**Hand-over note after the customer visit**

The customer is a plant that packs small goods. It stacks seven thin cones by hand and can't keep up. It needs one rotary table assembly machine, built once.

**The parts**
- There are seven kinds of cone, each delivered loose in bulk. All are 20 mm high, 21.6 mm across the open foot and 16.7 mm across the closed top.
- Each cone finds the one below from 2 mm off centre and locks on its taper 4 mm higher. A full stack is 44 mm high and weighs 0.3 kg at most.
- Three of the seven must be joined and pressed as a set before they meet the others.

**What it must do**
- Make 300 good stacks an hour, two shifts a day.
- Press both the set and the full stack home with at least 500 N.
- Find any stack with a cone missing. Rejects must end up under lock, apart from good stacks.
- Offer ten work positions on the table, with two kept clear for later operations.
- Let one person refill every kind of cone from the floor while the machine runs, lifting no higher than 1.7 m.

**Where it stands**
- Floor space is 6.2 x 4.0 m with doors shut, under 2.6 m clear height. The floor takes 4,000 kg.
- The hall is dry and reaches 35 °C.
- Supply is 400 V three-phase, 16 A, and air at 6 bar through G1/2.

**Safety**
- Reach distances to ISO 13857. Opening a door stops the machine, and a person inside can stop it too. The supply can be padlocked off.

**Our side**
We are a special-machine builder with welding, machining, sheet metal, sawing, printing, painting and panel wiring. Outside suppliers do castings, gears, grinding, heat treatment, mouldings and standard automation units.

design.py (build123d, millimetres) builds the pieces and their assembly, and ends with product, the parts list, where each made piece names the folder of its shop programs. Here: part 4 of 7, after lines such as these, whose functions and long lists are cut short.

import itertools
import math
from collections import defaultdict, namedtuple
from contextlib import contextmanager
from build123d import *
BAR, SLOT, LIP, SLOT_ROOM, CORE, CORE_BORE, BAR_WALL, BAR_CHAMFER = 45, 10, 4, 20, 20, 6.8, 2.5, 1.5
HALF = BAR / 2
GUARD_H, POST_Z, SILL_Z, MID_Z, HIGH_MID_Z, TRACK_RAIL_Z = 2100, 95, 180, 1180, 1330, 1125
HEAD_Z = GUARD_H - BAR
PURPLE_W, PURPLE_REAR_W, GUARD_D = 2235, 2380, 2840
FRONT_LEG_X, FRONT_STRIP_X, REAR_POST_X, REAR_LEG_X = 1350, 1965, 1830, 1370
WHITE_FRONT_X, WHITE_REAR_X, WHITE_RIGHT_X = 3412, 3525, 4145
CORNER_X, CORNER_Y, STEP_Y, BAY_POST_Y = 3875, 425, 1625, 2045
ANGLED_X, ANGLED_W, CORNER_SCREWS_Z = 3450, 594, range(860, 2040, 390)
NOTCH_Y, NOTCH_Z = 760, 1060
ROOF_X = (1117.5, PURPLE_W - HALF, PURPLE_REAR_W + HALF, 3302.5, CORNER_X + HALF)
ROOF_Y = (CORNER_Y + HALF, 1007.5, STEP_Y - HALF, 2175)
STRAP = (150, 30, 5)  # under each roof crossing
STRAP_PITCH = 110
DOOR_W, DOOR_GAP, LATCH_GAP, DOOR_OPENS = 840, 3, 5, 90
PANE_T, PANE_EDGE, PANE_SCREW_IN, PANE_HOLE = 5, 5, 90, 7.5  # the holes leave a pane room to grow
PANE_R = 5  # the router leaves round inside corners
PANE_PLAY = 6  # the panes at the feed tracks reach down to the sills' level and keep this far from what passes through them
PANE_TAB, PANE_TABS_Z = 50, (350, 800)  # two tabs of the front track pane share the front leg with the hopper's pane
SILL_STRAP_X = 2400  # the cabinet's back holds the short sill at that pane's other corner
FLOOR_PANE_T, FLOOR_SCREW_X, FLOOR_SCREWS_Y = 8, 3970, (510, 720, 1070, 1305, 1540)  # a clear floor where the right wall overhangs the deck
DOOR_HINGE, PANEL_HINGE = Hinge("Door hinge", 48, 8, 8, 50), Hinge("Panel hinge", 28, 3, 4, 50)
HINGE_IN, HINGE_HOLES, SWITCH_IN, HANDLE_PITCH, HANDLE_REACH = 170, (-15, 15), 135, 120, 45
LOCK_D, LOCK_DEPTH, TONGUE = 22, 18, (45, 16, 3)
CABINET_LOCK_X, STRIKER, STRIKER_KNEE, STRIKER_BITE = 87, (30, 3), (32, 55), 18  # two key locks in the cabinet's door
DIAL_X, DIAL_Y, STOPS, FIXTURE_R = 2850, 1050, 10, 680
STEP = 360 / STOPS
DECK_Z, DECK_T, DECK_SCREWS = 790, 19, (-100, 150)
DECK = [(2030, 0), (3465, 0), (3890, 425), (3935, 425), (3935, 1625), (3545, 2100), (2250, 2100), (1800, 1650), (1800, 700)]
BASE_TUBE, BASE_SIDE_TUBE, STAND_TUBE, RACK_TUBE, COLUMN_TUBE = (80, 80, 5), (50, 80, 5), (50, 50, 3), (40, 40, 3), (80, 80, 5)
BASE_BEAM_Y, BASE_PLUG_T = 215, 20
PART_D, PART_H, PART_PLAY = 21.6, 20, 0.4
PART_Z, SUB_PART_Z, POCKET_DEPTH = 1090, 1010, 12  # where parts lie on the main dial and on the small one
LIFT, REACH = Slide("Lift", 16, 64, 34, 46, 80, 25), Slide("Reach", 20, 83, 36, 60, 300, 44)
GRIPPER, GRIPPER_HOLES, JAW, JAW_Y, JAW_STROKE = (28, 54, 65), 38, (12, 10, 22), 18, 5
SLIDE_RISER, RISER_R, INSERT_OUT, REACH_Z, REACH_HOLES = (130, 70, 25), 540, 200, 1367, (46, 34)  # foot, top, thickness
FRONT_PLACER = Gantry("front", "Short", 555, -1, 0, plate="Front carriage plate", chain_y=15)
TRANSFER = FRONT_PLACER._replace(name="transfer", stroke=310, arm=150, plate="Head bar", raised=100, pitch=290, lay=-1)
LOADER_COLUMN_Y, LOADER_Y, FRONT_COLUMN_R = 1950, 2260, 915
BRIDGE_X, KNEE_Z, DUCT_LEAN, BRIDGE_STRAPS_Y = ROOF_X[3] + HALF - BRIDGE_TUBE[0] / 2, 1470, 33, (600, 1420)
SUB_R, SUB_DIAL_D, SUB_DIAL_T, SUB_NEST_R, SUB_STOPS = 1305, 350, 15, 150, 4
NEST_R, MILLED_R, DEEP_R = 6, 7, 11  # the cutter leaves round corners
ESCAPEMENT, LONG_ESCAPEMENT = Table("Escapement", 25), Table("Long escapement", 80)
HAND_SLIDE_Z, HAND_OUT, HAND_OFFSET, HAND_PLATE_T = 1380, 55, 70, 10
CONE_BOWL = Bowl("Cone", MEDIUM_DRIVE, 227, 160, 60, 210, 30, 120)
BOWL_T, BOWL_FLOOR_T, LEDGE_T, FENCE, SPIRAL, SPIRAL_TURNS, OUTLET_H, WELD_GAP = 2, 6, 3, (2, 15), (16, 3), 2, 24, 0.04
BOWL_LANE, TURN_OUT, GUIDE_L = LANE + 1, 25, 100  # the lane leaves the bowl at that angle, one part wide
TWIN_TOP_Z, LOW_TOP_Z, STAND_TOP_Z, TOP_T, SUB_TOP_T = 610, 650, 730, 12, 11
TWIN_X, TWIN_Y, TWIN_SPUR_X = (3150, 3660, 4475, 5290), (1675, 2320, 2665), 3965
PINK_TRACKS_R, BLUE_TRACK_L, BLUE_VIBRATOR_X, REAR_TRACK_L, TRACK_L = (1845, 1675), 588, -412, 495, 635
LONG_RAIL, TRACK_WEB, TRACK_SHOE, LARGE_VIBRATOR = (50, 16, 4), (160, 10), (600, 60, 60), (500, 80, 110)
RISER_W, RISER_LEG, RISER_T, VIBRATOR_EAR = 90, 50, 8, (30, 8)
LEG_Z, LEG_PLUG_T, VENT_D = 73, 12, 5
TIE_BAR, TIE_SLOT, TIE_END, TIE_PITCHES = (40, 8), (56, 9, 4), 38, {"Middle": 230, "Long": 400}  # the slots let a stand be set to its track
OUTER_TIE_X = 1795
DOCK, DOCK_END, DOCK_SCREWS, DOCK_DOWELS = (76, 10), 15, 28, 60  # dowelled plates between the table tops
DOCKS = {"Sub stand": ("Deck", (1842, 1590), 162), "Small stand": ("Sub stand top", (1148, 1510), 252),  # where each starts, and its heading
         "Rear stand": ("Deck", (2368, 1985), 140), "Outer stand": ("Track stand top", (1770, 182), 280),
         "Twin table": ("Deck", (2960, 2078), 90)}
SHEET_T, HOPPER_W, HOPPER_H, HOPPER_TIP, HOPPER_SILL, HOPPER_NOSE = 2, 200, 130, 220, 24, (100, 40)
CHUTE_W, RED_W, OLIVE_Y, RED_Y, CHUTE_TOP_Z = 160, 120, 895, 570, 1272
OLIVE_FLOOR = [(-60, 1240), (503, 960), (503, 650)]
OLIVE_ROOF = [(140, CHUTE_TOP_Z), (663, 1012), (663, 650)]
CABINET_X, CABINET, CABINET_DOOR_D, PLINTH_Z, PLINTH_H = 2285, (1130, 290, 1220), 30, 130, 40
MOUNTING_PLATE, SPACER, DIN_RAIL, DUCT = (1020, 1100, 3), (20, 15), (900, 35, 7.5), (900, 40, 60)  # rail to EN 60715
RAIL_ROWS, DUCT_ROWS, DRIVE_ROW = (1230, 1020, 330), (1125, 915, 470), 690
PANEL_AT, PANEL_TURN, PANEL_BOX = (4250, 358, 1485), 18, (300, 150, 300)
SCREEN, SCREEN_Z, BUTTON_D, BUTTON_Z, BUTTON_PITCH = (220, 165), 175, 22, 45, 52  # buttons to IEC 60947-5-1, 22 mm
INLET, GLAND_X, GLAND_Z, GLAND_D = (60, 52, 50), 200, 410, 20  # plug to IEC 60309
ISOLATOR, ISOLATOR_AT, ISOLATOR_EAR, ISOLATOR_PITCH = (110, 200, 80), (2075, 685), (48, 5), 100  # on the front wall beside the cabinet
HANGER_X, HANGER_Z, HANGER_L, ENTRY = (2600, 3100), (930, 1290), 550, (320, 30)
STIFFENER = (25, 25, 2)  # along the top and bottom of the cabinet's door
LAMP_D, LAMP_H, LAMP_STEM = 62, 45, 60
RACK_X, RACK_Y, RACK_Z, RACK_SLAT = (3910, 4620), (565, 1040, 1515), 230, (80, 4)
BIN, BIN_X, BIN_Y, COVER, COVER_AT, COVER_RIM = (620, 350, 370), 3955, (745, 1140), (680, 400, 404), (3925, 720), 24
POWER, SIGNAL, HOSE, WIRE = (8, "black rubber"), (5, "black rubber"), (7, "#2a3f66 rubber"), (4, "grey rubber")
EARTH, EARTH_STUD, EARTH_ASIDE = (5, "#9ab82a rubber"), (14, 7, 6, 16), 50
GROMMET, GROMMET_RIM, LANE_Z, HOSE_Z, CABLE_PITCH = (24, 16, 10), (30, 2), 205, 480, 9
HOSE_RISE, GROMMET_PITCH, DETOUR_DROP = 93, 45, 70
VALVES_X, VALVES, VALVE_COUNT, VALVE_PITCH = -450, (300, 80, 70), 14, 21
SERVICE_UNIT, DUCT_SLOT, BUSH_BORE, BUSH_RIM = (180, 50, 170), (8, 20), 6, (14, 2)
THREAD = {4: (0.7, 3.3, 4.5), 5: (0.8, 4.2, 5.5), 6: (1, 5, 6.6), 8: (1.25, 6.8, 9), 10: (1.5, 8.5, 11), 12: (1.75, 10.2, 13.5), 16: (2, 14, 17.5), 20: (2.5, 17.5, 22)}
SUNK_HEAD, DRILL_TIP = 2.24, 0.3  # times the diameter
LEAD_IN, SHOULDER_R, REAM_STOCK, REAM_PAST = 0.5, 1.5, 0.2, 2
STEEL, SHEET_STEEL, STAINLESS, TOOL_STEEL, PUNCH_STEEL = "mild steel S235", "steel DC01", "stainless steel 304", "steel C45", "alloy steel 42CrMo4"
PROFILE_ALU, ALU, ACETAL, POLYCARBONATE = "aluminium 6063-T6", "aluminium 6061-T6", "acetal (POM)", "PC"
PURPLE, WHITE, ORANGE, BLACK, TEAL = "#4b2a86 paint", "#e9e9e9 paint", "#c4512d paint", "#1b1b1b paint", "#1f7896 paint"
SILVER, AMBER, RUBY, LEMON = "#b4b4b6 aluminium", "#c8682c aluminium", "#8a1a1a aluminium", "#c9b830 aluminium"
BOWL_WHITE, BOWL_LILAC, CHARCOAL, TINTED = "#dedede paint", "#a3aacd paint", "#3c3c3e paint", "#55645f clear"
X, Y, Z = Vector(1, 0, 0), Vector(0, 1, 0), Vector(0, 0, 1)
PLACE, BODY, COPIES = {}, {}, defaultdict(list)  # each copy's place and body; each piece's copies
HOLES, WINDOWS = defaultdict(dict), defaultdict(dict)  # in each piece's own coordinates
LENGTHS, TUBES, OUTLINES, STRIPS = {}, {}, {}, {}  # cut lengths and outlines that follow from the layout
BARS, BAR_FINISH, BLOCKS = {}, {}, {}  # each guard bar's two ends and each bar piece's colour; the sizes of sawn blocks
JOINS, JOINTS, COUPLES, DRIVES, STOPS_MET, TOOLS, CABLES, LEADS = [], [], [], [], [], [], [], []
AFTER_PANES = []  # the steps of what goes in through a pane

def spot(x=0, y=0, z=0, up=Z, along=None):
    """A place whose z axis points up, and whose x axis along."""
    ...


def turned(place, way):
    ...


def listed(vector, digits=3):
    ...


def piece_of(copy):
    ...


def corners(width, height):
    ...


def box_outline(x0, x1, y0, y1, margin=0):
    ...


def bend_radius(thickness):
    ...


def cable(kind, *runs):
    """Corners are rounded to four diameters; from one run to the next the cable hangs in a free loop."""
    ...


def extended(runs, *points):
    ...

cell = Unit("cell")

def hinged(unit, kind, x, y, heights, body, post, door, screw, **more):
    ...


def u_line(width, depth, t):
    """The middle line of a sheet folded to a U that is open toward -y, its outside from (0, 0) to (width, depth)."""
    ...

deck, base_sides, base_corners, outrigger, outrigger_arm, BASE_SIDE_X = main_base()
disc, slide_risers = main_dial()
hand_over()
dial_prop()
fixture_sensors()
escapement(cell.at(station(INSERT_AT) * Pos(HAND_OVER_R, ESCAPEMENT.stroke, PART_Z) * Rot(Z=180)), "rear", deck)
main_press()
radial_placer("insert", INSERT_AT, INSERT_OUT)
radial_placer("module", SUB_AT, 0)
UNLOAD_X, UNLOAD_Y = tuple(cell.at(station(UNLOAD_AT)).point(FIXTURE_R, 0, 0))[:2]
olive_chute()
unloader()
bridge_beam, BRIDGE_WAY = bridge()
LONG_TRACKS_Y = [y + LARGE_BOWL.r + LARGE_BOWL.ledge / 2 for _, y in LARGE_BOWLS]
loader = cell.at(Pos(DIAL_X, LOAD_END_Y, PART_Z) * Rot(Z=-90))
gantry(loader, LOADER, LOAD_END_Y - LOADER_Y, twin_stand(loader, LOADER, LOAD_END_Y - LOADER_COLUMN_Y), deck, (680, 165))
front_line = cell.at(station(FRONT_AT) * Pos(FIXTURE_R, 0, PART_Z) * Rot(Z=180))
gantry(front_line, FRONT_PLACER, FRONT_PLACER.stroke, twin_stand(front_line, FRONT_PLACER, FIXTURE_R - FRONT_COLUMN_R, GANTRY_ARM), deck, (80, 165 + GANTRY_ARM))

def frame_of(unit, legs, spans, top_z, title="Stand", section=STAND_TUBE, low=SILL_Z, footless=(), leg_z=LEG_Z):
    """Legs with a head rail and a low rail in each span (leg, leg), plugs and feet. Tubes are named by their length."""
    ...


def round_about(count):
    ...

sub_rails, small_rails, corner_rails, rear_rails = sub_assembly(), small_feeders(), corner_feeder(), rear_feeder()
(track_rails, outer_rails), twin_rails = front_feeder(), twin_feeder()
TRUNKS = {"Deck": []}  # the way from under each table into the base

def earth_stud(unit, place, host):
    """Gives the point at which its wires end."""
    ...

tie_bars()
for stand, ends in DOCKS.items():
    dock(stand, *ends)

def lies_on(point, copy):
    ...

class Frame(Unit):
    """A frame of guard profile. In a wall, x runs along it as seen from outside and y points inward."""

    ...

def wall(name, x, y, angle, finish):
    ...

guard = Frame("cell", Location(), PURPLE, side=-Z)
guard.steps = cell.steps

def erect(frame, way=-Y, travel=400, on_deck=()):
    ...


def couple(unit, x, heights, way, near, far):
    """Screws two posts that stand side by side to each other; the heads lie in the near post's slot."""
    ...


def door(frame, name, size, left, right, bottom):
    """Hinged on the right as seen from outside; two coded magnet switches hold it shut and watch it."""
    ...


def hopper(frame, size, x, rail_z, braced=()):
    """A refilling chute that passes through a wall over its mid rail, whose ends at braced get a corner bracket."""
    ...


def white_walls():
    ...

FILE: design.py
def purple_walls(posts):
    width = GUARD_D / 2
    front, hinge_x = wall("purple front", 0, 0, 0, PURPLE), BAR + DOOR_W
    last = front.post("Purple joining post", PURPLE_W - BAR, DECK_Z)
    front.rail("Purple front head", BAR, PURPLE_W - BAR, HEAD_Z)
    front.rail("Strip rail", FRONT_STRIP_X + BAR, PURPLE_W - BAR, DECK_Z)
    front.rail("Strip rail", FRONT_STRIP_X + BAR, PURPLE_W - BAR, MID_Z)
    front.post("Strip post", FRONT_STRIP_X, DECK_Z, HEAD_Z)
    front.rail("Track rail head", FRONT_LEG_X + BAR, FRONT_STRIP_X, MID_Z)
    front.post("Front leg", FRONT_LEG_X, POST_Z, HEAD_Z)
    front.rail("Purple front sill", BAR, FRONT_LEG_X, SILL_Z)
    front.rail("Front hopper rail", hinge_x + BAR, FRONT_LEG_X, HIGH_MID_Z)
    front.post("Purple door post", hinge_x, SILL_Z + BAR, HEAD_Z)
    erect(front, Z, on_deck=[last])
    couple(cell.at(front.frame), PURPLE_W - BAR, (1050, 1800), -X, last, posts["first"])

    rear, latch_x = wall("purple rear", PURPLE_REAR_W, GUARD_D, 180, PURPLE), PURPLE_REAR_W - REAR_POST_X
    first = rear.post("Purple post", 0, POST_Z)
    rear.rail("Purple rear rail", BAR, PURPLE_REAR_W - BAR, SILL_Z)
    rear.rail("Purple rear rail", BAR, PURPLE_REAR_W - BAR, HEAD_Z, turn=180)
    rear.rail("Rear hopper rail", BAR, latch_x - BAR, MID_Z)
    rear.post("Purple door post", latch_x - BAR, SILL_Z + BAR, HEAD_Z)
    rear.post("Purple door post", latch_x + DOOR_W, SILL_Z + BAR, HEAD_Z, turn=180)
    rear.rail("Corner hopper rail", latch_x + DOOR_W + BAR, PURPLE_REAR_W - BAR, MID_Z)
    rear.post("Stub leg", PURPLE_REAR_W - REAR_LEG_X - BAR, POST_Z, SILL_Z)
    erect(rear)
    couple(cell.at(rear.frame), BAR, (600, 1600), X, first, posts["rear"])

    sides, inner = [], []
    for name, y, mid_z, names in (("rear", GUARD_D, MID_Z, ("Purple post", "Purple post")), ("front", width, HIGH_MID_Z, ("Left front post", "Purple post"))):
        side = wall(f"left {name}", 0, y, 270, PURPLE)
        first = side.post(names[0], 0, POST_Z if name == "rear" else SILL_Z)
        for piece, z in (("Left rail", SILL_Z), ("Left rail", mid_z), ("Left rail", HEAD_Z)):
            side.rail(piece, BAR, width - BAR, z)
        inner += [first, side.post(names[1], width - BAR, POST_Z, turn=90)]
        erect(side)
        sides.append(side)
    couple(cell.at(side.frame), BAR, (600, 1700), X, inner[2], inner[1])
    return dict(front=front, rear=rear, left_rear=sides[0], left_front=sides[1])


def roof(posts):
    level, (middle, right, white_left, white_middle, white_right) = GUARD_H - HALF, ROOF_X
    bay_y = BAY_POST_Y + HALF
    beam = lambda piece, x, y0, y1, finish: guard.bar(piece, (x, y0, level), (x, y1, level), Z, finish)
    cross = lambda piece, y, x0, x1, finish: guard.bar(piece, (x0, y, level), (x1, y, level), Z, finish)
    beam("Purple roof beam", middle, BAR, GUARD_D - BAR, PURPLE)
    for y in ROOF_Y:
        cross("Purple roof bar", y, BAR, middle - HALF, PURPLE)
    beam("Purple roof beam", right, BAR, GUARD_D - BAR, PURPLE)
    for y in ROOF_Y:
        cross("Purple roof bar", y, middle + HALF, right - HALF, PURPLE)
    for y in ROOF_Y[:3]:
        cross("Roof stub", y, right + HALF, white_left - HALF, PURPLE)
    cross("Roof stub", bay_y, right + HALF, white_left - HALF, PURPLE)
    inner = guard.bar("Inner white post", (white_left, bay_y, DECK_Z), (white_left, bay_y, HEAD_Z), Z, WHITE, turn=90)
    cell.screw("Cap M8x30", [(white_left, bay_y, DECK_Z - DECK_T)], -Z, [deck], inner)
    guard.bar("Bay mid rail", (white_left, bay_y + HALF, TRACK_RAIL_Z + HALF), (white_left, GUARD_D - BAR, TRACK_RAIL_Z + HALF), X, WHITE)
    beam("White left beam", white_left, BAR, GUARD_D - BAR, WHITE)
    cross("White rear rail", bay_y, white_left + HALF, WHITE_REAR_X - BAR, WHITE)
    over_bridge = beam("White middle beam", white_middle, BAR, BAY_POST_Y, WHITE)
    for y in ROOF_Y[:3]:
        cross("White roof bar", y, white_left + HALF, white_middle - HALF, WHITE)
    beam("Right head", white_right, CORNER_Y + BAR, STEP_Y - BAR, WHITE)
    corner = cross("Angled rail", ROOF_Y[0], white_middle + HALF, white_middle + HALF + ANGLED_W - 3 * BAR, WHITE)
    cross("White bar 550", ROOF_Y[1], white_middle + HALF, white_right - HALF, WHITE)
    cross("Short wall rail", ROOF_Y[1], white_right + HALF, WHITE_RIGHT_X - BAR, WHITE)
    cross("Step roof bar", ROOF_Y[2], white_middle + HALF, WHITE_REAR_X - BAR, WHITE)
    for piece, outline, held in (("Front corner tie", box_outline(WHITE_FRONT_X - 40, ANGLED_X + 16, 5, 48), ("last", "black")), ("Rear corner tie", box_outline(CORNER_X - 130, CORNER_X + BAR, CORNER_Y - 20, CORNER_Y + BAR), ("hinge", "short"))):
        plate = cell.plate(piece, outline, STRAP[2], Pos(Z=GUARD_H), travel=50)
        for post in held:
            cell.screw("Button M8x25", [BARS[posts[post]][1] + Z * STRAP[2]], Z, [plate], posts[post])
    cell.screw("Button M6x16", [(CORNER_X - 110, ROOF_Y[0], GUARD_H + STRAP[2])], Z, [plate], corner)
    for y in BRIDGE_STRAPS_Y:
        on = cell.at(spot(white_middle + HALF, y, level - STRAP_PITCH / 2, X, Z))
        strap = on.put("Joining strap", travel=50)
        for s, into in ((1, over_bridge), (-1, bridge_beam)):
            on.screw("Button M6x16" if s > 0 else "Cap M6x20", [(s * STRAP_PITCH / 2, 0, STRAP[2])], Z, [strap], into)


white, white_posts = white_walls()
purple = purple_walls(white_posts)
roof(white_posts)
hopper(purple["left_front"], "Long", GUARD_D / 2 - 955, HIGH_MID_Z, (BAR, GUARD_D / 2 - BAR))
hopper(purple["front"], "Long", 1160, HIGH_MID_Z, (2 * BAR + DOOR_W, FRONT_LEG_X))
hopper(purple["rear"], "Middle", PURPLE_REAR_W - 790, MID_Z, (PURPLE_REAR_W - BAR,))
hopper(purple["rear"], "Short", PURPLE_REAR_W - 2035, MID_Z)
door_leads = {
    "front": door(purple["front"], "front", "Purple", BAR, BAR + DOOR_W, SILL_Z + BAR),
    "rear": door(purple["rear"], "rear", "Purple", PURPLE_REAR_W - REAR_POST_X, PURPLE_REAR_W - REAR_POST_X + DOOR_W, SILL_Z + BAR),
    "bay": door(white["rear"], "bay", "Bay", BAR, WHITE_REAR_X - PURPLE_REAR_W - BAR, SILL_Z + BAR),
    "right": door(white["right"], "right", "Right", ROOF_Y[1] + HALF - CORNER_Y, STEP_Y - CORNER_Y - BAR, DECK_Z + BAR),
    "angled": door(white["angled"], "angled", "Angled", 2 * BAR, ANGLED_W - BAR, DECK_Z + BAR),
}


def front_track_pane(hopper_pane):
    """Shuts the wall from the front leg to the cabinet. It goes on over the dock plate, and the outer feeder is pushed up to it.
    Gives the short sill at its lower right corner."""
    e, top, left, right = PANE_EDGE, GUARD_H - PANE_EDGE, FRONT_LEG_X + BAR, PURPLE_W - PANE_EDGE
    tabs = [(x, z + s * PANE_TAB / 2) for z in PANE_TABS_Z[::-1] for x, s in ((left, 1), (FRONT_LEG_X + e, 1), (FRONT_LEG_X + e, -1), (left, -1))]
    outline = [(left, SILL_Z), (CABINET_X - e, SILL_Z), (CABINET_X - e, DECK_Z), (right, DECK_Z), (right, top), (left, top), *tabs]
    group = wall("front track guard", 0, 0, 0, WHITE)
    sill = group.rail("Notch sill", PURPLE_W, PURPLE_W + LENGTHS["Notch sill"], SILL_Z)
    pane = group.pane(group, "Front track pane", outline, [(PURPLE_W + HALF, SILL_Z + HALF)])
    _, start, heading = DOCKS["Outer stand"]
    docked, lane = Pos(*start, STAND_TOP_Z) * Rot(Z=heading), PLACE["Cone bowl ledge-1"] * Pos(0, CONE_BOWL.r + CONE_BOWL.ledge / 2)
    for place, width, height in ((docked, *DOCK), (lane, CONE_BOWL.ledge, LEDGE_T), (lane, BOWL_LANE + 2 * FENCE[0], LEDGE_T + PART_H)):
        run = turned(place, X)
        at = place.position - run * ((place.position.Y + PANE_T / 2) / run.Y)
        across = math.ceil((width + PANE_T * abs(run.X)) / abs(run.Y))
        cell.window(pane, spot(round(at.X), 0, at.Z + height / 2, -Y, X), across + 2 * PANE_PLAY, height + 2 * PANE_PLAY)
    cell.window(pane, spot(OUTER_TIE_X + EARTH_ASIDE / 2, 0, SILL_Z, -Y, X), TIE_BAR[0] + EARTH_ASIDE + 2 * PANE_PLAY, 2 * BAR)  # for the tie bar and its cables
    for z in PANE_TABS_Z:
        cell.window(hopper_pane, spot(left, 0, z, -Y, X), 2 * BAR, PANE_TAB + 2 * e)
    cell.fit(group, turned(docked, X))
    screws = [(left + 60, MID_Z + HALF), (left + 60, HEAD_Z + HALF), (PURPLE_W - HALF, 900), (PURPLE_W - HALF, 1450), (PURPLE_W - HALF, 2000)]
    purple["front"].pane_screws(cell, pane, [*screws, (FRONT_STRIP_X + HALF, 1000), *[(FRONT_LEG_X + HALF, z) for z in PANE_TABS_Z]])
    return sill


def track_slot(x, bottom):
    """The bay pane's edge round a long track: up past its vibrator, shoe, web and rail, and down again."""
    web_top = PART_Z - LONG_RAIL[2]
    shoe_top = web_top - TRACK_WEB[0]
    levels = (bottom, shoe_top - TRACK_SHOE[2] + PANE_PLAY, shoe_top + PANE_PLAY, web_top - PANE_PLAY, TRACK_RAIL_Z + PANE_EDGE)
    widths = (LARGE_VIBRATOR[1], TRACK_SHOE[1], TRACK_WEB[1], LONG_RAIL[0])
    side = [(width / 2 + PANE_PLAY, z) for width, *ends in zip(widths, levels, levels[1:]) for z in ends]
    return [(x - half, z) for half, z in side] + [(x + half, z) for half, z in side[::-1]]


def bay_pane():
    """Let down astride the twin table and both tracks. A stub on the table holds it between the tracks;
    a grille of guard profile holds its lower ends and bars the way under the table"""
    bay, e, top, start, table = white["bay"], PANE_EDGE, GUARD_H - PANE_EDGE, STEP_Y - BAR, "Twin table top-1"
    on, post_x, depth, deck_end = cell.at(bay.frame), BAY_POST_Y - start, GUARD_D - start, max(y for _, y in DECK) - start
    near, far = (y + s * STAND_TUBE[0] / 2 - start for y, s in zip(TWIN_Y[1:], (-1, 1)))
    middle, under, over = (near + far) / 2, TWIN_TOP_Z - TOP_T, TWIN_TOP_Z + RISER_T + PANE_PLAY
    foot, short, rail_z = on.point(middle - BAR, HALF, TWIN_TOP_Z), LENGTHS["Short wall rail"], under - LENGTHS["Notch sill"] - BAR
    stub = guard.bar("Short wall rail", foot, foot + Z * short, X, WHITE)
    on.screw("Cap M8x30", [(middle - BAR, HALF, under)], -Z, [table], stub)
    grille = Frame("bay grille", bay.frame, WHITE)
    grille.rail("Bay mid rail", post_x + BAR, depth - BAR, rail_z)
    hanger = grille.post("Notch sill", middle - HALF, rail_z + BAR, under)
    grille.rail("Short wall rail", middle + HALF, middle + HALF + short, under - STAND_TUBE[1] - BAR)
    cell.fit(grille, [Z * -55, X * 60, Y * 900])
    on.screw("Cap M8x30", [(middle, HALF, TWIN_TOP_Z)], Z, [table], hanger, way_in=[Z * 35, Y * -100, Z * 600])
    guard.connect(grille.bars)
    slots = [point for y in LONG_TRACKS_Y for point in track_slot(y - start, over)]
    outline = [(BAR + 2 * e, DECK_Z + e), (deck_end + e, DECK_Z + e), (deck_end + e, SILL_Z), (near - e, SILL_Z), (near - e, over), *slots,
               (far + e, over), (far + e, SILL_Z), (depth - e, SILL_Z), (depth - e, top), (BAR + 2 * e, top)]
    upper = [(150, DECK_Z + HALF), (150, HEAD_Z + HALF), (post_x + HALF, 1500), (depth - HALF, 1250), (depth - HALF, 1990)]
    lower = [(middle, TRACK_RAIL_Z + HALF), (post_x + HALF, 900), *[(x, TWIN_TOP_Z + short / 2) for x in (middle - BAR, depth - HALF)],
             *[(x, rail_z + HALF) for x in (near - BAR, far + BAR)]]
    bay.pane(cell, "Bay pane", outline, upper + lower, [Y * -PANE_T, Z * 1000, Y * -40])


def floor_pane():
    """Shuts the guard from below over the bins. It is lifted astride the olive chute and screwed under the sills"""
    left, right, front, rear = max(x for x, _ in DECK) + PANE_EDGE, WHITE_RIGHT_X - PANE_EDGE, CORNER_Y + PANE_EDGE, STEP_Y - PANE_EDGE
    back, half, under = round(UNLOAD_X + OLIVE_FLOOR[-1][0]) - SHEET_T - PANE_PLAY, CHUTE_W / 2 + PANE_PLAY, DECK_Z - FLOOR_PANE_T
    notch = [(right, OLIVE_Y - half), (back, OLIVE_Y - half), (back, OLIVE_Y + half), (right, OLIVE_Y + half)]
    outline = [(left, front), (right, front), *notch, (right, rear), (left, rear)]
    way_in = [Z * (OLIVE_FLOOR[-1][1] - PANE_PLAY - DECK_Z), X * 300]
    pane = cell.plate("Floor pane", [(x - left, y - front) for x, y in outline], FLOOR_PANE_T, Pos(left, front, under), way_in)
    for x, y in [(FLOOR_SCREW_X, CORNER_Y + HALF), *[(WHITE_RIGHT_X - HALF, y) for y in FLOOR_SCREWS_Y], (FLOOR_SCREW_X, STEP_Y - HALF)]:
        sill = next(bar for bar in BARS if lies_on(Vector(x, y, DECK_Z + HALF), bar))
        cell.screw("Cap M6x20", [(x, y, under)], -Z, [pane], sill, washer=True, hole=PANE_HOLE)
    return pane


def panes():
    e, top = PANE_EDGE, GUARD_H - PANE_EDGE
    for name, mid in (("front", HIGH_MID_Z + HALF), ("rear", MID_Z + HALF)):
        side = purple[f"left_{name}"]
        side.glaze(cell, f"Left {name} lower pane", 0, GUARD_D / 2, SILL_Z, mid + e - 1)
        side.glaze(cell, f"Left {name} upper pane", 0, GUARD_D / 2, mid - e + 1, GUARD_H)
    front, rear, latch_x = purple["front"], purple["rear"], PURPLE_REAR_W - REAR_POST_X
    sill = front_track_pane(front.glaze(cell, "Front hopper pane", BAR + DOOR_W, FRONT_LEG_X + BAR, SILL_Z, GUARD_H))
    rear.glaze(cell, "Rear hopper pane", 0, latch_x, SILL_Z, GUARD_H)
    rear.glaze(cell, "Corner hopper pane", latch_x + DOOR_W, PURPLE_REAR_W, SILL_Z, GUARD_H, PANE_SCREW_IN + BAR)
    white["front"].glaze(cell, "Cabinet pane", 0, WHITE_FRONT_X - PURPLE_W, PLINTH_Z + PLINTH_H + CABINET[2], GUARD_H)
    width = WHITE_RIGHT_X - CORNER_X
    white["short"].pane(cell, "Short wall pane", box_outline(0, width, DECK_Z, GUARD_H, -e), [(x, z + HALF) for x in (2 * BAR, width - 2 * BAR) for z in (DECK_Z, HEAD_Z)])
    width = WHITE_RIGHT_X - WHITE_REAR_X
    white["step"].pane(cell, "Step pane", box_outline(0, width - e, DECK_Z, GUARD_H, -e), [(HALF, 900), (HALF, 1980), (width - 90, DECK_Z + HALF), (width - 130, HEAD_Z + HALF)])
    bay_pane()
    middle, notch = ROOF_Y[1] + HALF - CORNER_Y, NOTCH_Y - CORNER_Y + BAR
    outline = [(e, DECK_Z + e), (notch - e, DECK_Z + e), (notch - e, NOTCH_Z + e), (middle - e, NOTCH_Z + e), (middle - e, top), (e, top)]
    return sill, white["right"].pane(cell, "Notch pane", outline, [(HALF, 930), (HALF, 1960), (middle - HALF, 1200), (middle - HALF, 1990)])


pane_sill, notch_pane = panes()
guard_floor = floor_pane()
cell.steps.extend(AFTER_PANES)

# ---------------------------------------------------------------- cabinet, panel and bins
# Rail-mounted devices and drives: (piece, count), and each one's width, height and depth
DEVICES = {"Electronic fuse": (45, 90, 115), "Circuit breaker": (54, 90, 72), "Power supply": (65, 125, 125), "Contactor": (45, 85, 90), "Safety relay": (45, 100, 115),
           "Controller": (130, 100, 75), "Input output module": (70, 100, 75), "Network switch": (80, 110, 85), "Terminal strip": (820, 60, 45),
           "Inverter": (90, 200, 150), "Servo drive": (60, 200, 170), "Feeder controller": (90, 200, 120)}
RAIL_DEVICES = ([("Circuit breaker", 4), ("Contactor", 2), ("Power supply", 1), ("Electronic fuse", 1), ("Safety relay", 1)], [("Controller", 1), ("Input output module", 4), ("Network switch", 1)], [("Terminal strip", 1)])
PLATE_DEVICES = [("Inverter", 1), ("Servo drive", 4), ("Feeder controller", 4)]


def row(devices, gap):
    """Each device with the x of its middle, from the left end of a rail."""
    x = 30 - DIN_RAIL[0] / 2
    for piece, count in devices:
        for _ in range(count):
            yield piece, x + DEVICES[piece][0] / 2
            x += DEVICES[piece][0] + gap

def cabinet():
    (width, depth, height), t, z0 = CABINET, SHEET_T, PLINTH_Z + PLINTH_H
    on = cell.at(Pos(CABINET_X, -depth))
    box = on.group("cabinet")
    bottom = box.plate("Cabinet lid", box_outline(0, width, 0, depth), t, Pos(Z=z0))
    shell = box.strip("Cabinet shell", u_line(width, depth - CABINET_DOOR_D, t), height - 2 * t, t, Pos(0, CABINET_DOOR_D, z0 + t), weld=[bottom])
    entry_holes = [(width / 2 + s * (ENTRY[0] / 2 + 15), LANE_Z + 4) for s in (-1, 1)]
    hinges = (z0 + 200, z0 + height - 200)
    box.clinch(shell, [(x, depth, z) for x, z in entry_holes], Y)
    box.clinch(shell, [(width - t, CABINET_DOOR_D + PANEL_HINGE.pitch / 2, z + dz) for z in hinges for dz in HINGE_HOLES], -X)
    box.plate("Cabinet lid", box_outline(0, width, 0, depth), t, Pos(Z=z0 + height - t), weld=[shell])
    box.strip("Cabinet plinth", u_line(width, depth, t), PLINTH_H, t, Pos(width, depth, PLINTH_Z) * Rot(Z=180), -Z, weld=[bottom])
    entry = spot(width / 2, depth - t, LANE_Z + 4, -Y, X)
    box.window(shell, entry, *ENTRY)
    frame = box.put("Cable entry frame", entry, -Y)
    box.screw("Cap M5x20", [(x, depth - t - 10, z) for x, z in entry_holes], -Y, [frame], shell)
    (high, thick), (knee, root) = STRIKER, STRIKER_KNEE
    catch = t - LEDGE_T + LOCK_DEPTH - thick / 2 - 0.3
    for z in hinges:
        box.strip("Door striker", [(t + thick / 2, root + high), (t + thick / 2, root), (knee, root), (knee, catch), (CABINET_LOCK_X - TONGUE[0] + STRIKER_BITE, catch)], high, thick, Pos(Z=z - high / 2), X, weld=[shell])
    shell_stud = earth_stud(box, spot(width - t, depth / 2, hinges[0] - 60, -X), shell)
    box.bore(shell, "clear", (GLAND_X, depth, GLAND_Z), -Y, GLAND_D + 0.5, t)
    box.put("Cable gland", spot(GLAND_X, depth, GLAND_Z, Y, X), Y, clamp=[shell])
    face, low = depth - t - SPACER[1] - MOUNTING_PLATE[2], z0 + height - 50 - MOUNTING_PLATE[1]
    seats = [(width / 2 + x, low + MOUNTING_PLATE[1] / 2 + z) for x, z in corners(MOUNTING_PLATE[0] - 40, MOUNTING_PLATE[1] - 40)]
    spacers = [box.put("Spacer", spot(x, depth - t - SPACER[1], z, Y), -Y, weld=[shell]) for x, z in seats]
    on.fit(box, -Y)
    for x, post in zip(HANGER_X, white_posts["hangers"]):
        for z in HANGER_Z:
            strap = on.put("Joining strap", spot(x - CABINET_X, depth - t, z, -Y, Z), -Y, 50)
            on.screw("Button M6x16", [(x - CABINET_X, depth - t - STRAP[2], z + s * STRAP_PITCH / 2) for s in (-1, 1)], -Y, [strap, shell], post)
    corner = cell.at(spot(SILL_STRAP_X, -t, SILL_Z + HALF, -Y, X))
    strap = corner.put("Joining strap", travel=50)
    corner.screw("Button M6x16", [(s * STRAP_PITCH / 2, 0, STRAP[2]) for s in (-1, 1)], Z, [strap, shell], pane_sill)
    panel = on.group("mounting plate", Pos(width / 2, face))
    plate = panel.plate("Mounting plate", box_outline(-MOUNTING_PLATE[0] / 2, MOUNTING_PLATE[0] / 2, low, low + MOUNTING_PLATE[1]), MOUNTING_PLATE[2], spot(0, MOUNTING_PLATE[2], 0, -Y, X), -Y)
    on.bore(plate, "clear", (GLAND_X, face, GLAND_Z), Y, 2 * GLAND_D, MOUNTING_PLATE[2])
    for z, devices in zip(RAIL_ROWS, RAIL_DEVICES):
        rail = panel.put("Mounting rail", spot(0, 0, z, -Y, X), -Y)
        panel.screw("Button M5x12", [(s * (DIN_RAIL[0] / 2 - 15), -1, z) for s in (-1, 1)], -Y, [rail], plate)
        for piece, x in row(devices, 12):
            panel.put(piece, spot(x, 0, z, -Y, X), -Y, clamp=[rail])
    for z in DUCT_ROWS:
        trunking = panel.put("Wiring duct", spot(0, 0, z, -Y, X), -Y)
        panel.screw("Button M5x12", [(s * (DUCT[0] / 2 - 30), -2, z) for s in (-1, 1)], -Y, [trunking], plate)
    for piece, x in row(PLATE_DEVICES, 20):
        copy = panel.put(piece, spot(x, 0, DRIVE_ROW, -Y, X), -Y)
        panel.screw("Button M5x12", [(x, -3, DRIVE_ROW + s * (DEVICES[piece][1] / 2 + 12)) for s in (-1, 1)], -Y, [copy], plate)
    on.fit(panel, [Y * -60, X * 12, Y * -340])
    for (x, z), spacer in zip(seats, spacers):
        on.screw("Cap M8x16", [(x, face, z)], -Y, [plate], spacer)
    front = on.group("cabinet door")
    leaf = front.strip("Cabinet door", u_line(width, CABINET_DOOR_D, t), height - 4 * t, t, Pos(width, CABINET_DOOR_D, z0 + 2 * t) * Rot(Z=180), -Y, body="cabinet door")
    front.clinch(leaf, [(width - t, CABINET_DOOR_D - PANEL_HINGE.pitch / 2, z + dz) for z in hinges for dz in HINGE_HOLES], -X)
    for z in (z0 + 2 * t + STIFFENER[0], z0 + height - 2 * t - STIFFENER[0]):
        front.tube("Door stiffener", STIFFENER, (10, t + STIFFENER[0] / 2, z), (width - 10, t + STIFFENER[0] / 2, z), Y, body="cabinet door", weld=[leaf])
    locks = ("lower cabinet lock", "upper cabinet lock")
    for name, z in zip(locks, hinges):
        lock = spot(CABINET_LOCK_X, t - LEDGE_T, z, -Y, X)
        barrel, cam = front.put_unit([("Lock barrel", lock, "cabinet door"), ("Lock cam", lock, name)], Y)
        front.bore(leaf, "clear", (CABINET_LOCK_X, 0, z), Y, LOCK_D, t)
        JOINS.append([barrel, leaf, "clamp"])
        front.joint(name, "hinge", "cabinet door", tuple(lock.position), Y, [0, 90], holds_by=[cam, barrel])
    door_stud = earth_stud(front, spot(width - 100, t, hinges[0] - 60, Y), leaf)
    on.fit(front, [X * (STRIKER_BITE + 2), Y * -depth])
    strip_end = on.point(width / 2 + DEVICES["Terminal strip"][0] / 2 - 30, face - 20, RAIL_ROWS[2] - DEVICES["Terminal strip"][1] / 2)
    cable(EARTH, ("cabinet door", [door_stud, door_stud + Y * 25, door_stud + Y * 25 - Z * 90]), ("frame", [shell_stud - X * 25 - Z * 90, shell_stud - X * 25, shell_stud]))
    cable(EARTH, ("frame", [shell_stud, shell_stud - X * 50, strip_end - Z * 50 - Y * 40, strip_end - Z * 50, strip_end]))
    hinged(on.at(Pos(width, 0) * Rot(Z=90)), PANEL_HINGE, CABINET_DOOR_D, 0, hinges, "cabinet door", shell, leaf, "Button M5x12", after=dict.fromkeys(locks, 90), holds_by="hand")
    STOPS_MET.append({"joint": "cabinet door", "at": 0, "between": [leaf, shell]})


def main_switch():
    """The supply plugs into an enclosed isolator that takes a padlock, so that all in the cabinet is dead when it is off."""
    (x, z), (_, height, depth), front = ISOLATOR_AT, ISOLATOR, purple["front"]
    on = cell.at(spot(x, -PANE_T, z, -Y, X))
    case = on.put("Main isolator")
    on.screw("Cap M6x20", [(s * 25, DECK_Z + HALF - z, ISOLATOR_EAR[1]) for s in (-1, 1)], Z, [case, *COPIES["Front track pane"]], front.bar_at(x, DECK_Z + HALF))
    gland, strip_top = CABINET_X + GLAND_X, RAIL_ROWS[2] + DEVICES["Terminal strip"][1] / 2
    cell.bore("Front track pane-1", "clear", (x, -PANE_T, GLAND_Z), Y, GROMMET[0], PANE_T)
    cell.put("Grommet", spot(x, -PANE_T, GLAND_Z, -Y, X), -Y, 2 * GROMMET[2], press=COPIES["Front track pane"])
    cable(POWER, cell.run((x, -40, z - height / 2), (x, -40, GLAND_Z), (x, 20, GLAND_Z), (gland - 90, 20, GLAND_Z), (gland - 55, 60, GLAND_Z), (gland, 60, GLAND_Z), (gland, -45, GLAND_Z), (gland, -45, strip_top)))


def operator_panel():
    (width, depth, height), t, post = PANEL_BOX, SHEET_T, white_posts["corner"]
    on = cell.at(Pos(PANEL_AT) * Rot(Z=PANEL_TURN))
    face, back, lean = WHITE_RIGHT_X + PANE_T + STRAP[2] / 2, on.point(0, depth + STRAP[2] / 2, 0), math.tan(math.radians(PANEL_TURN))
    knee = (face, back.Y + (face - back.X) * lean)
    line = [(face, CORNER_Y), knee, tuple(on.point(width * 0.7, depth + STRAP[2] / 2, 0))[:2]]
    bracket = cell.strip("Panel bracket", line, height - 100, STRAP[2], Pos(Z=PANEL_AT[2] + 50), X)
    cell.screw("Cap M6x20", [(face + STRAP[2] / 2, CORNER_Y + HALF, PANEL_AT[2] + z) for z in (80, height - 80)], X, [bracket, notch_pane], post)
    box = on.group("panel box")
    bottom = box.plate("Panel box lid", box_outline(0, width, t, depth), t, Location())
    shell = box.strip("Panel box shell", u_line(width, depth - t, t), height - 2 * t, t, Pos(0, t, t), weld=[bottom])
    holes = [(x, z) for x in (40, 180) for z in (80, height - 80)]
    box.clinch(shell, [(x, depth - t, z) for x, z in holes], -Y)
    box.plate("Panel box lid", box_outline(0, width, t, depth), t, Pos(Z=height - t), weld=[shell])
    face_plate = box.group("panel front")
    front = face_plate.plate("Panel box front", box_outline(0, width, 0, height), t, spot(0, t, 0, -Y, X), -Y, weld=[shell])
    box.fit(face_plate, -Y)
    outlet = (40, depth, 25)
    box.put("Grommet", spot(*outlet, Y), Y, 20, press=[shell])
    box.bore(shell, "clear", outlet, -Y, GROMMET[0], t)
    at = spot(width / 2, 0, SCREEN_Z, -Y, X)
    box.window(front, at, SCREEN[0] - 28, SCREEN[1] - 28)
    bezel, glass = box.put_unit([("Touch panel", at, "frame"), ("Touch screen", at, "frame")], -Y)
    JOINS.append([glass, bezel, "glue"])
    box.screw("Button M5x12", [(width / 2 + x, -4, SCREEN_Z + z) for x, z in corners(SCREEN[0] - 14, SCREEN[1] - 14)], -Y, [bezel], front, sunk=3)
    for k, piece in enumerate(("Reset button", "Start button", "Emergency stop button")):
        x = width / 2 - 10 + k * BUTTON_PITCH
        box.put(piece, spot(x, 0, BUTTON_Z, -Y, X), -Y, 80, clamp=[front])
        box.bore(front, "clear", (x, 0, BUTTON_Z), Y, BUTTON_D + 0.3, t)
    on.fit(box, -Y)
    on.screw("Button M5x12", [(x, depth + STRAP[2], z) for x, z in holes], Y, [bracket], shell)
    top = BARS[post][1]
    lamps = [(piece, Pos(top + Z * (LAMP_STEM + k * LAMP_H)), "frame") for k, piece in enumerate(("Red lamp", "Amber lamp", "Green lamp", "Lamp cap"))]
    cell.put_unit([("Lamp base", Pos(top), "frame"), *lamps])
    cell.bore(post, "tap", top, -Z, 8, 20)
    behind = on.point(outlet[0], depth + 45, outlet[2])
    wall_at, inside = Vector(WHITE_RIGHT_X + PANE_T, behind.Y, behind.Z), WHITE_RIGHT_X - BAR - HALF
    cell.put("Grommet", spot(*wall_at, X), X, 20, press=[notch_pane])
    cell.bore(notch_pane, "clear", wall_at, -X, GROMMET[0], PANE_T)
    ports = [(width / 2, 40, SCREEN_Z), (width / 2 - 10, 45, BUTTON_Z), (width / 2 - 10 + 2 * BUTTON_PITCH, 45, BUTTON_Z)]
    starts = [[on.point(x, y, z), on.point(x, 80, z), on.point(outlet[0], depth - 40, outlet[2] + dz), behind + Z * dz, Vector(inside, behind.Y, behind.Z + dz)] for (x, y, z), dz in zip(ports, (5, 0, -5))]
    x = width / 2 - 10 + BUTTON_PITCH
    cable(WIRE, on.run((x, 45, BUTTON_Z), (x, 70, BUTTON_Z), (x, 70, SCREEN_Z - 40), (x, 40, SCREEN_Z - 40)))
    corner = Vector(-BAR, BAR)
    starts.append([top + corner.normalized() * 12 + Z * 25, top + corner + Z * 25])
    for *_, drop in (starts[0], starts[-1]):  # the panel's cables share a grommet in the guard's floor; the light's has its own
        mouth = (drop.X, drop.Y, DECK_Z - FLOOR_PANE_T)
        cell.put("Grommet", spot(*mouth, -Z), -Z, 2 * GROMMET[2], press=[guard_floor])
        cell.bore(guard_floor, "clear", mouth, Z, GROMMET[0], FLOOR_PANE_T)
    for k, points in enumerate(starts):
        under = [Vector(points[-1].X, points[-1].Y, DECK_Z - 110), Vector(BASE_SIDE_X + DIAL_X + 45, 800, DECK_Z - 110 - 10 * k), Vector(DIAL_X + 600, 950, DECK_Z - 130 - 10 * k)]
        LEADS.append((SIGNAL, deck, [("frame", points + under)]))


def bins():
    unit, (x0, x1), (y0, y1, y2) = cell.group("bin rack"), RACK_X, RACK_Y
    legs, top = [(x0, y0), (x1, y0), (x1, y1), (x1, y2), (x0, y2), (x0, y1)], RACK_Z - RACK_SLAT[1]
    rails = frame_of(unit, legs, round_about(6) + [(5, 2)], top, "Rack", RACK_TUBE, LEG_Z + RACK_TUBE[0], (2, 5))
    slats = [unit.plate("Rack slat", box_outline(-RACK_SLAT[0] / 2, RACK_SLAT[0] / 2, y0 - 10, y2 + 10), RACK_SLAT[1], Pos(x0 + (x1 - x0) * share, 0, top), weld=[rails[span][0] for span in ((0, 1), (5, 2), (3, 4))]) for share in (0.2, 0.5, 0.8)]
    (width, depth, height), t, lip = COVER, SHEET_T, 32
    hood = unit.group("bin cover", Pos(*COVER_AT, top))
    line = [(-lip, t / 2), (t / 2, t / 2), (t / 2, height - t / 2), (width - t / 2, height - t / 2), (width - t / 2, t / 2), (width + lip, t / 2)]
    cover = hood.strip("Bin cover", line, depth, t, spot(0, depth, 0, -Y, X))
    rim = [(0, 0), (COVER_RIM, 0), (COVER_RIM, height - COVER_RIM), (width - COVER_RIM, height - COVER_RIM), (width - COVER_RIM, 0), (width, 0), (width, height), (0, height)]
    hood.plate("Bin cover rim", rim, t, spot(0, 0, 0, -Y, X), -Y, weld=[cover])
    unit.window(cover, Pos(UNLOAD_X + (OLIVE_FLOOR[-1][0] + OLIVE_ROOF[-1][0]) / 2, OLIVE_Y, top + height), CHUTE_W, CHUTE_W)
    for k, y in enumerate(BIN_Y):
        pot = unit.group(f"bin {k + 1}", Pos(BIN_X, y, RACK_Z))
        line = [(x, BIN[2] - z) for x, z in u_line(BIN[0], BIN[2], t)]
        shell = pot.strip("Bin shell", line, BIN[1] - 2 * t, t, spot(0, BIN[1] - t, 0, -Y, X))
        for at, way in ((t, -Y), (BIN[1], Y)):
            pot.plate("Bin side", box_outline(0, BIN[0], 0, BIN[2]), t, spot(0, at, 0, -Y, X), way, weld=[shell])
        unit.fit(pot)
        JOINS.extend([shell, slat, "rests"] for slat in slats)
    unit.fit(hood, Z, 450)
    for x, span in ((x1, (1, 2)), (x0, (5, 0))):
        unit.screw("Cap M6x20", [(x, (y0 + y1) / 2 + s * 40, top + t) for s in (-1, 1)], Z, [cover], rails[span][0])
    cell.fit(unit, X, 900)


cabinet()
main_switch()
operator_panel()
bins()


# ---------------------------------------------------------------- cable ways
def door_cables():
    """Under the roof to the joining post, and down it through the deck; the right door's goes down the bridge."""
    level, spine = HEAD_Z - 15, ROOF_X[1]
    LEADS.append((SIGNAL, deck, [("frame", door_leads.pop("right") + BRIDGE_WAY)]))
    for k, points in enumerate(door_leads.values()):
        x, y, near = spine + SIGNAL[0] * (k - 2), points[-1].Y, BAR + 30
        way = [(x, y, level)] if abs(y - near) > 10 else []
        end = (PURPLE_W + 5 * BAR + GROMMET_PITCH * k, near + 85, level - 2 * SIGNAL[0])
        cell.lead(SIGNAL, deck, *map(tuple, points), *way, (x, end[1], level - SIGNAL[0]), (PURPLE_W + 4 * k, near + 8, DECK_Z + 500), (*end[:2], DECK_Z + 60))


def field_cables():
    """Hoses run to one of the two valve terminals; cables follow the tie bars to the cabinet's terminal strip."""
    valves_z, terminal_z = DECK_Z - DECK_T - BASE_TUBE[0] - VALVES[2], RAIL_ROWS[2] - DEVICES["Terminal strip"][1] / 2
    service = Vector(DIAL_X + BASE_SIDE_X, DIAL_Y, valves_z + VALVES[2] - SERVICE_UNIT[2] / 2)
    for side in (-1, 1):
        valves = Vector(DIAL_X + VALVES_X, DIAL_Y + side * BASE_BEAM_Y, valves_z + 25)
        start = service + Vector(-SERVICE_UNIT[1] / 2, side * 20)
        cable(HOSE, ("frame", [start, start - X * 100, valves + X * (VALVES[0] / 2 + 100), valves + X * (VALVES[0] / 2)]))
        LEADS.append((SIGNAL, deck, [("frame", [valves - X * (VALVES[0] / 2 + x) for x in (0, 40)])]))
    LEADS.append((SIGNAL, deck, [("frame", [service + Vector(-SERVICE_UNIT[1] / 2 - x, 0, -40) for x in (0, 300)])]))
    taken, rear_from = defaultdict(int), sorted(runs[-1][1][-1].Y for kind, _, runs in LEADS if kind is HOSE)[-VALVE_COUNT]
    for kind, table, runs in LEADS:
        drop = runs[-1][1][-1]
        if piece_of(table) == "Deck" and drop.X > service.X:  # in under the head rail, clear of the bins
            runs = extended(runs, *[Vector(drop.X - x, drop.Y, valves_z + 40) for x in (0, 200)])
            drop = runs[-1][1][-1]
        group = (drop.Y >= rear_from) - 0.5 if kind is HOSE else "cabinet"
        k, lane = taken[group], taken[table] % 4 - 1.5
        taken[group], taken[table] = k + 1, taken[table] + (kind is not HOSE)
        if kind is HOSE:
            port, z = Vector(DIAL_X + VALVES_X + (k - (VALVE_COUNT - 1) / 2) * VALVE_PITCH, DIAL_Y + 2 * group * BASE_BEAM_Y, valves_z), HOSE_Z - k % 4 * CABLE_PITCH
            between_legs = [on.point(along, (k - VALVE_COUNT / 2) * CABLE_PITCH, z - SILL_Z) for on, along in TRUNKS[piece_of(table)][-2:]]
            way = [Vector(drop.X, drop.Y, z), *between_legs, Vector(port.X, port.Y, z), port]
        else:
            x, y, z = CABINET_X + CABINET[0] / 2 + (k // 2 - 13) * 11, -45 + k % 2 * CABLE_PITCH, LANE_Z + k % 2 * CABLE_PITCH
            ties = [on.point(along, lane * CABLE_PITCH, z - SILL_Z) for on, along in TRUNKS[piece_of(table)]]
            if len(ties) > 1 and (Vector(drop.X, drop.Y, z) - ties[1]).length < (ties[0] - ties[1]).length:
                del ties[0]
            way = [Vector(drop.X, drop.Y, z), *ties, Vector(x, 300, z), Vector(x, y, z), Vector(x, y, terminal_z)]
        cable(kind, *extended(runs, *way))


def wire(kind, source, load):
    """In the cabinet: from a device into the nearest duct, round the ducts' ends if need be, and to another device."""
    ends = []
    for copy, toward in (source, load):
        at, (_, height, _) = PLACE[copy].position, DEVICES[piece_of(copy)]
        middle, duct = CABINET_X + CABINET[0] / 2, min((z for z in DUCT_ROWS if (z - at.Z) * toward > 0), key=lambda z: abs(z - at.Z))
        x, y = middle + round((at.X - middle) / DUCT_SLOT[1]) * DUCT_SLOT[1], at.Y - 26
        ends.append([Vector(x, y, at.Z + toward * height / 2), Vector(x, y, duct), Vector(middle + DUCT[0] / 2 + 30, y, duct)])
    keep = 2 if ends[0][1].Z == ends[1][1].Z else 3
    cable(kind, ("frame", ends[0][:keep] + ends[1][:keep][::-1]))


def cabinet_wiring():
    top, bottom = (lambda piece, k=1: (f"{piece}-{k}", 1)), (lambda piece, k=1: (f"{piece}-{k}", -1))
    drives = [(piece, k + 1, breaker) for breaker, (piece, count) in enumerate(PLATE_DEVICES, 1) for k in range(count)]
    links = [(top("Terminal strip"), bottom("Contactor", 1)), (bottom("Contactor", 1), bottom("Contactor", 2))]
    links += [(bottom("Contactor", 2), bottom("Circuit breaker", k)) for k in (1, 2, 3)]
    links += [(top("Terminal strip"), bottom("Circuit breaker", 4)), (bottom("Circuit breaker", 4), bottom("Power supply")), (bottom("Power supply"), bottom("Electronic fuse"))]
    links += [(bottom("Electronic fuse"), port) for port in (bottom("Safety relay"), top("Controller"), top("Network switch"), top("Terminal strip"))]
    links += [(bottom("Safety relay"), port) for port in (bottom("Contactor", 1), bottom("Contactor", 2), top("Terminal strip"))]
    links += [(bottom("Controller"), bottom("Network switch")), (bottom("Network switch"), top("Terminal strip"))]
    for k in range(1, 5):
        links += [(top("Controller"), top("Input output module", k)), (bottom("Input output module", k), top("Terminal strip"))]
    for *device, breaker in drives:
        links += [(bottom("Circuit breaker", breaker), top(*device)), (bottom("Network switch"), top(*device)), (bottom(*device), top("Terminal strip"))]
        links += [(bottom("Safety relay"), top(*device))] * (device[0] != "Feeder controller")
    for source, load in links:
        wire(WIRE, source, load)


door_cables()
field_cables()
cabinet_wiring()

# ---------------------------------------------------------------- one cycle: index, pick, carry, place
RANGES = {joint["name"]: joint.get("range") for joint in JOINTS}


def stroked(*endings):
    """Every joint whose name ends so, at the far end of its range."""
    return {name: limits[1] for name, limits in RANGES.items() if name.endswith(endings) and "counter" not in name}


def home(moves):
    return dict.fromkeys(moves, 0)


GRIP, WORK, MIDDLE_STOP = stroked(" jaw"), stroked(" ram"), PINK_TRACKS_R[0] - PINK_TRACKS_R[1]
LOWER = {name: stroke for name, stroke in stroked(" lift").items() if name != "hand-over lift"}
FEED = stroked("escapement", "queue stop")
FETCH = {**stroked("reach"), "unloader traverse": UNLOAD_Y - OLIVE_Y, "loader traverse": LOADER_Y - LONG_TRACKS_Y[0] + ESCAPEMENT.stroke,
         "passer slide": -HAND_OUT, "hand-over lift": LIFT.stroke}
CARRY = {**home(FETCH), **stroked("loader traverse", "passer slide", "dial prop"), "insert reach": -INSERT_OUT, "front traverse": -FRONT_PLACER.stroke, "transfer traverse": MIDDLE_STOP}
PLACE_DOWN = {name: stroke for name, stroke in LOWER.items() if name != "unloader lift"}
SHOW = [
    {"move": {"dial": STEP, "small dial": 360 / SUB_STOPS, **FEED, **FETCH}, "seconds": 1},
    {"move": {**LOWER, **WORK}, "seconds": 0.7},
    {"move": GRIP, "seconds": 0.2},
    {"move": home({**LOWER, **WORK}), "seconds": 0.7},
    {"move": CARRY, "seconds": 1.1},
    {"move": PLACE_DOWN, "seconds": 0.3},
    {"move": {**home(GRIP), "transfer jaw": JAW_STROKE}, "seconds": 0.2},
    {"move": home(PLACE_DOWN), "seconds": 0.3},
    {"move": {**home(FEED), "transfer traverse": TRANSFER.stroke, "dial prop": 0}, "seconds": 0.4},
    {"move": {"transfer lift": LIFT.stroke}, "seconds": 0.3},
    {"move": {"transfer jaw": 0}, "seconds": 0.2},
    {"move": {"transfer lift": 0}, "seconds": 0.3},
    {"move": {**home(CARRY), "dial": 2 * STEP, "small dial": 720 / SUB_STOPS}, "seconds": 1.1},
]

# ---------------------------------------------------------------- ways of modelling that pieces share
PIECES, DRILLED = {}, {}
Drilled = namedtuple("Drilled", "kind at way d start end through")
UP, DOWN = (Align.CENTER, Align.CENTER, Align.MIN), (Align.CENTER, Align.CENTER, Align.MAX)
FROM_X = (Align.MIN, Align.CENTER, Align.MIN)


def made(piece, material, finish):
    PIECES[piece] = {"folder": piece.lower().replace(" ", "_").replace("-", "_"), "material": material, "finish": finish}


def bought(piece, name, finish=None, grams=None, material=None, threads=()):
    given = {"bought": name, "finish": finish, "grams": grams, "material": material, "threads": list(threads)}
    PIECES[piece] = {word: value for word, value in given.items() if value}


def stud(d, start, end, pitch=None):
    return {"male": True, "d": d, "pitch": pitch or THREAD[d][0], "from": [0, 0, start], "to": [0, 0, end]}


def fitted(blank, bore):
    """Where a hole starts and ends in the blank. A tapped hole stays blind if its drill leaves a floor."""
    if bore.kind in ("plain", "flat"):
        return Drilled(*bore[:4], 0, bore.depth, False)
    beside = Plane(bore.at, z_dir=bore.way).x_dir * (0.46 * bore.d)
    hits = sorted({round((point - bore.at).dot(bore.way), 2) for point, _ in blank.find_intersection_points(Axis(bore.at + beside, bore.way))})
    walls = [(a, b) for a, b in zip(hits[::2], hits[1::2]) if b > 0.05 and a < bore.depth - 0.05]
    start, end = max(walls[0][0], 0), walls[-1][1]
    if bore.kind == "tap" and end > bore.depth + 4 * THREAD[bore.d][0] + DRILL_TIP * bore.d + 1.5:
        return Drilled(*bore[:4], start, bore.depth + 2 * THREAD[bore.d][0], False)
    if bore.kind == "ream" and end > bore.depth + 6:
        return Drilled(*bore[:4], start, bore.depth, False)
    return Drilled(*bore[:3], THREAD[bore.d][2] if bore.kind in ("clear", "countersunk") and bore.d in THREAD else bore.d, start, end, True)


def sunk_head(clearance):
    return SUNK_HEAD * next(size for size, row in THREAD.items() if row[2] == clearance)


def drill(part, piece):
    """Cuts the windows and the fastener holes that the layout has put on this piece."""
    holes, deepest = [fitted(part.part, bore) for bore in HOLES[piece].values()], defaultdict(float)
    mouth = lambda h: (h.kind, h.d, *listed(h.at + h.way * h.start, 0), *listed(h.way, 1))
    for hole in holes:
        deepest[mouth(hole)] = max(deepest[mouth(hole)], hole.end - hole.start)
    holes = [hole for hole in holes if hole.end - hole.start > deepest[mouth(hole)] - 0.01]
    DRILLED[piece] = list({(h.kind, h.d, *listed(h.at + h.way * (h.start + h.end) / 2, 0), *map(abs, listed(h.way, 1))): h for h in holes}.values())
    for place, width, height, radius in WINDOWS[piece].values():
        with BuildSketch(Plane(place)) as window:
            RectangleRounded(width, height, radius)
        extrude(window.sketch, amount=DECK_T + 1, both=True, mode=Mode.SUBTRACT)
    alike = defaultdict(list)
    for hole in DRILLED[piece]:
        alike[hole.kind, hole.d, round(hole.end - hole.start, 2), hole.through].append(Plane(hole.at + hole.way * hole.start, z_dir=hole.way))
    for (kind, d, depth, through), mouths in alike.items():
        with Locations(*mouths):
            with Locations((0, 0, -0.5)):
                Cylinder(d / 2, depth + 0.5 + 0.5 * through, align=UP, mode=Mode.SUBTRACT)
            if kind == "countersunk":
                head = sunk_head(d)
                Cone(head / 2, 0, head / 2, align=UP, mode=Mode.SUBTRACT)
            if kind == "ream" and not through:
                Cylinder(d / 2, depth + REAM_PAST - 0.5, align=UP, mode=Mode.SUBTRACT)
                Cylinder((d - REAM_STOCK) / 2, depth + REAM_PAST, align=UP, mode=Mode.SUBTRACT)
                with Locations((0, 0, depth + REAM_PAST)):
                    Cone((d - REAM_STOCK) / 2, 0, DRILL_TIP * (d - REAM_STOCK), align=UP, mode=Mode.SUBTRACT)
            if kind == "tap" and not through:
                pitch, core, _ = THREAD[d]
                Cylinder(core / 2, depth + 2 * pitch, align=UP, mode=Mode.SUBTRACT)
                with Locations((0, 0, depth + 2 * pitch)):
                    Cone(core / 2, 0, DRILL_TIP * core, align=UP, mode=Mode.SUBTRACT)


def profile_outline():
    edge, lip, floor, room = HALF - BAR_CHAMFER, HALF - LIP, CORE / 2, SLOT_ROOM / 2
    half = [(-edge, -HALF), (-SLOT / 2, -HALF), (-SLOT / 2, -lip), (-room, -lip), (-room, -floor - BAR_WALL), (BAR_WALL - room, -floor)]
    side = half + [(-x, y) for x, y in half[::-1]]
    return [point for turn in (lambda x, y: (x, y), lambda x, y: (-y, x), lambda x, y: (-x, -y), lambda x, y: (y, -x)) for point in (turn(*p) for p in side)]


BAR_VOID, BAR_VOID_PITCH = HALF - SLOT_ROOM / 2 - 2 * BAR_WALL, HALF + SLOT_ROOM / 2


def guard_bar(piece):
    made(piece, PROFILE_ALU, BAR_FINISH[piece])
    with BuildPart() as bar:
        with BuildSketch():
            Polygon(*profile_outline(), align=None)
            Circle(CORE_BORE / 2, mode=Mode.SUBTRACT)
            with GridLocations(BAR_VOID_PITCH, BAR_VOID_PITCH, 2, 2):
                Rectangle(BAR_VOID, BAR_VOID, mode=Mode.SUBTRACT)
        extrude(amount=LENGTHS[piece])
        drill(bar, piece)
    return bar.part


def square_tube(piece, finish):
    made(piece, STEEL, finish)
    (width, height, wall), length, mitres = TUBES[piece]
    with BuildPart() as tube:
        with BuildSketch(Plane.XY.offset(-width * bool(mitres[0]))):
            RectangleRounded(width, height, 2 * wall)
            RectangleRounded(width - 2 * wall, height - 2 * wall, wall, mode=Mode.SUBTRACT)
        extrude(amount=length + width * sum(map(bool, mitres)))
        for z, mitre, keep in zip((0, length), mitres, (Keep.TOP, Keep.BOTTOM)):
            if mitre:
                split(bisect_by=Plane((0, 0, z), z_dir=(-math.tan(math.radians(mitre)), 0, 1)), keep=keep)
        drill(tube, piece)
    return tube.part


def flat_plate(piece, material, finish):
    made(piece, material, finish)
    outline, thickness = OUTLINES[piece]
    with BuildPart() as plate:
        with BuildSketch():
            Polygon(*outline, align=None)
        extrude(amount=thickness, dir=Z)
        drill(plate, piece)
    return plate.part


def inside_corners(outline):
    points = list(map(Vector, outline))
    return [b for a, b, c in zip(points[-1:] + points, points, points[1:] + points) if (b - a).cross(c - b).Z < 0]


def milled_plate(piece, material, finish, radius=MILLED_R, pockets=(), openings=()):
    """pockets: (x, y, length, width, corner radius, depth); openings: sketches that are cut through"""
    made(piece, material, finish)
    outline, thickness = OUTLINES[piece]
    with BuildPart() as plate:
        with BuildSketch() as sheet:
            Polygon(*outline, align=None)
            for corner in inside_corners(outline):
                fillet(sheet.vertices().sort_by_distance(corner)[0], radius)
        extrude(amount=thickness, dir=Z)
        for opening in openings:
            extrude(opening, amount=thickness, dir=Z, mode=Mode.SUBTRACT)
        sink(pockets, thickness)
        drill(plate, piece)
    return plate.part


def sink(pockets, top):
    """Cuts pockets in the part that is being built."""
    for x, y, length, width, radius, depth in pockets:
        with BuildSketch(Plane.XY.offset(top)) as mouth:
            with Locations((x, y)):
                RectangleRounded(length, width, radius)
        extrude(mouth.sketch, amount=-depth, mode=Mode.SUBTRACT)


def routed_pane(piece, openings=()):
    return milled_plate(piece, POLYCARBONATE, TINTED, PANE_R, openings=openings)


def folded_strip(piece, material, finish):
    made(piece, material, finish)
    line, width, thickness = STRIPS[piece]
    with BuildPart() as strip:
        with BuildSketch():
            with BuildLine():
                FilletPolyline(*line, radius=bend_radius(thickness) + thickness / 2)
            trace(line_width=thickness)
        extrude(amount=width, dir=Z)
        drill(strip, piece)
    return strip.part


def block(piece, material, finish, length, width, height, align=UP):
    made(piece, material, finish)
    with BuildPart() as part:
        Box(length, width, height, align=align)
        drill(part, piece)
    return part.part


def pedestal_bar(piece, finish=SILVER):
    return block(piece, ALU, finish, *BLOCKS[piece])


def round_plate(piece, material, finish, d, thickness, bore=0):
    made(piece, material, finish)
    with BuildPart() as plate:
        with BuildSketch():
            Circle(d / 2)
            if bore:
                Circle(bore / 2, mode=Mode.SUBTRACT)
        extrude(amount=thickness)
        drill(plate, piece)
    return plate.part


def turned_piece(piece, material, finish, steps, bore=0):
    """steps: (diameter, length) from z = 0 up; both ends have a lead-in."""
    made(piece, material, finish)
    with BuildPart() as part:
        z = 0
        for d, length in steps:
            with Locations((0, 0, z)):
                Cylinder(d / 2, length, align=UP)
            z += length
        rims = part.edges().filter_by(GeomType.CIRCLE).sort_by(Axis.Z)
        chamfer([rims[0], rims[-1]], LEAD_IN)
        for (_, shoulder), (d, _) in zip(steps, steps[1:]):
            fillet(part.edges().filter_by(GeomType.CIRCLE).sort_by_distance((d / 2, 0, shoulder))[0], SHOULDER_R)
        if bore:
            Cylinder(bore / 2, z, align=UP, mode=Mode.SUBTRACT)
        drill(part, piece)
    return part.part


def channel(piece, size):
    made(piece, PROFILE_ALU, "aluminium")
    width, height, wall = size
    with BuildPart() as rail:
        with BuildSketch(Plane.YZ):
            Rectangle(width, height, align=(Align.CENTER, Align.MIN))
            with Locations((0, wall)):
                Rectangle(width - 2 * wall, height, align=(Align.CENTER, Align.MIN), mode=Mode.SUBTRACT)
        extrude(amount=LENGTHS[piece])
        drill(rail, piece)
    return rail.part
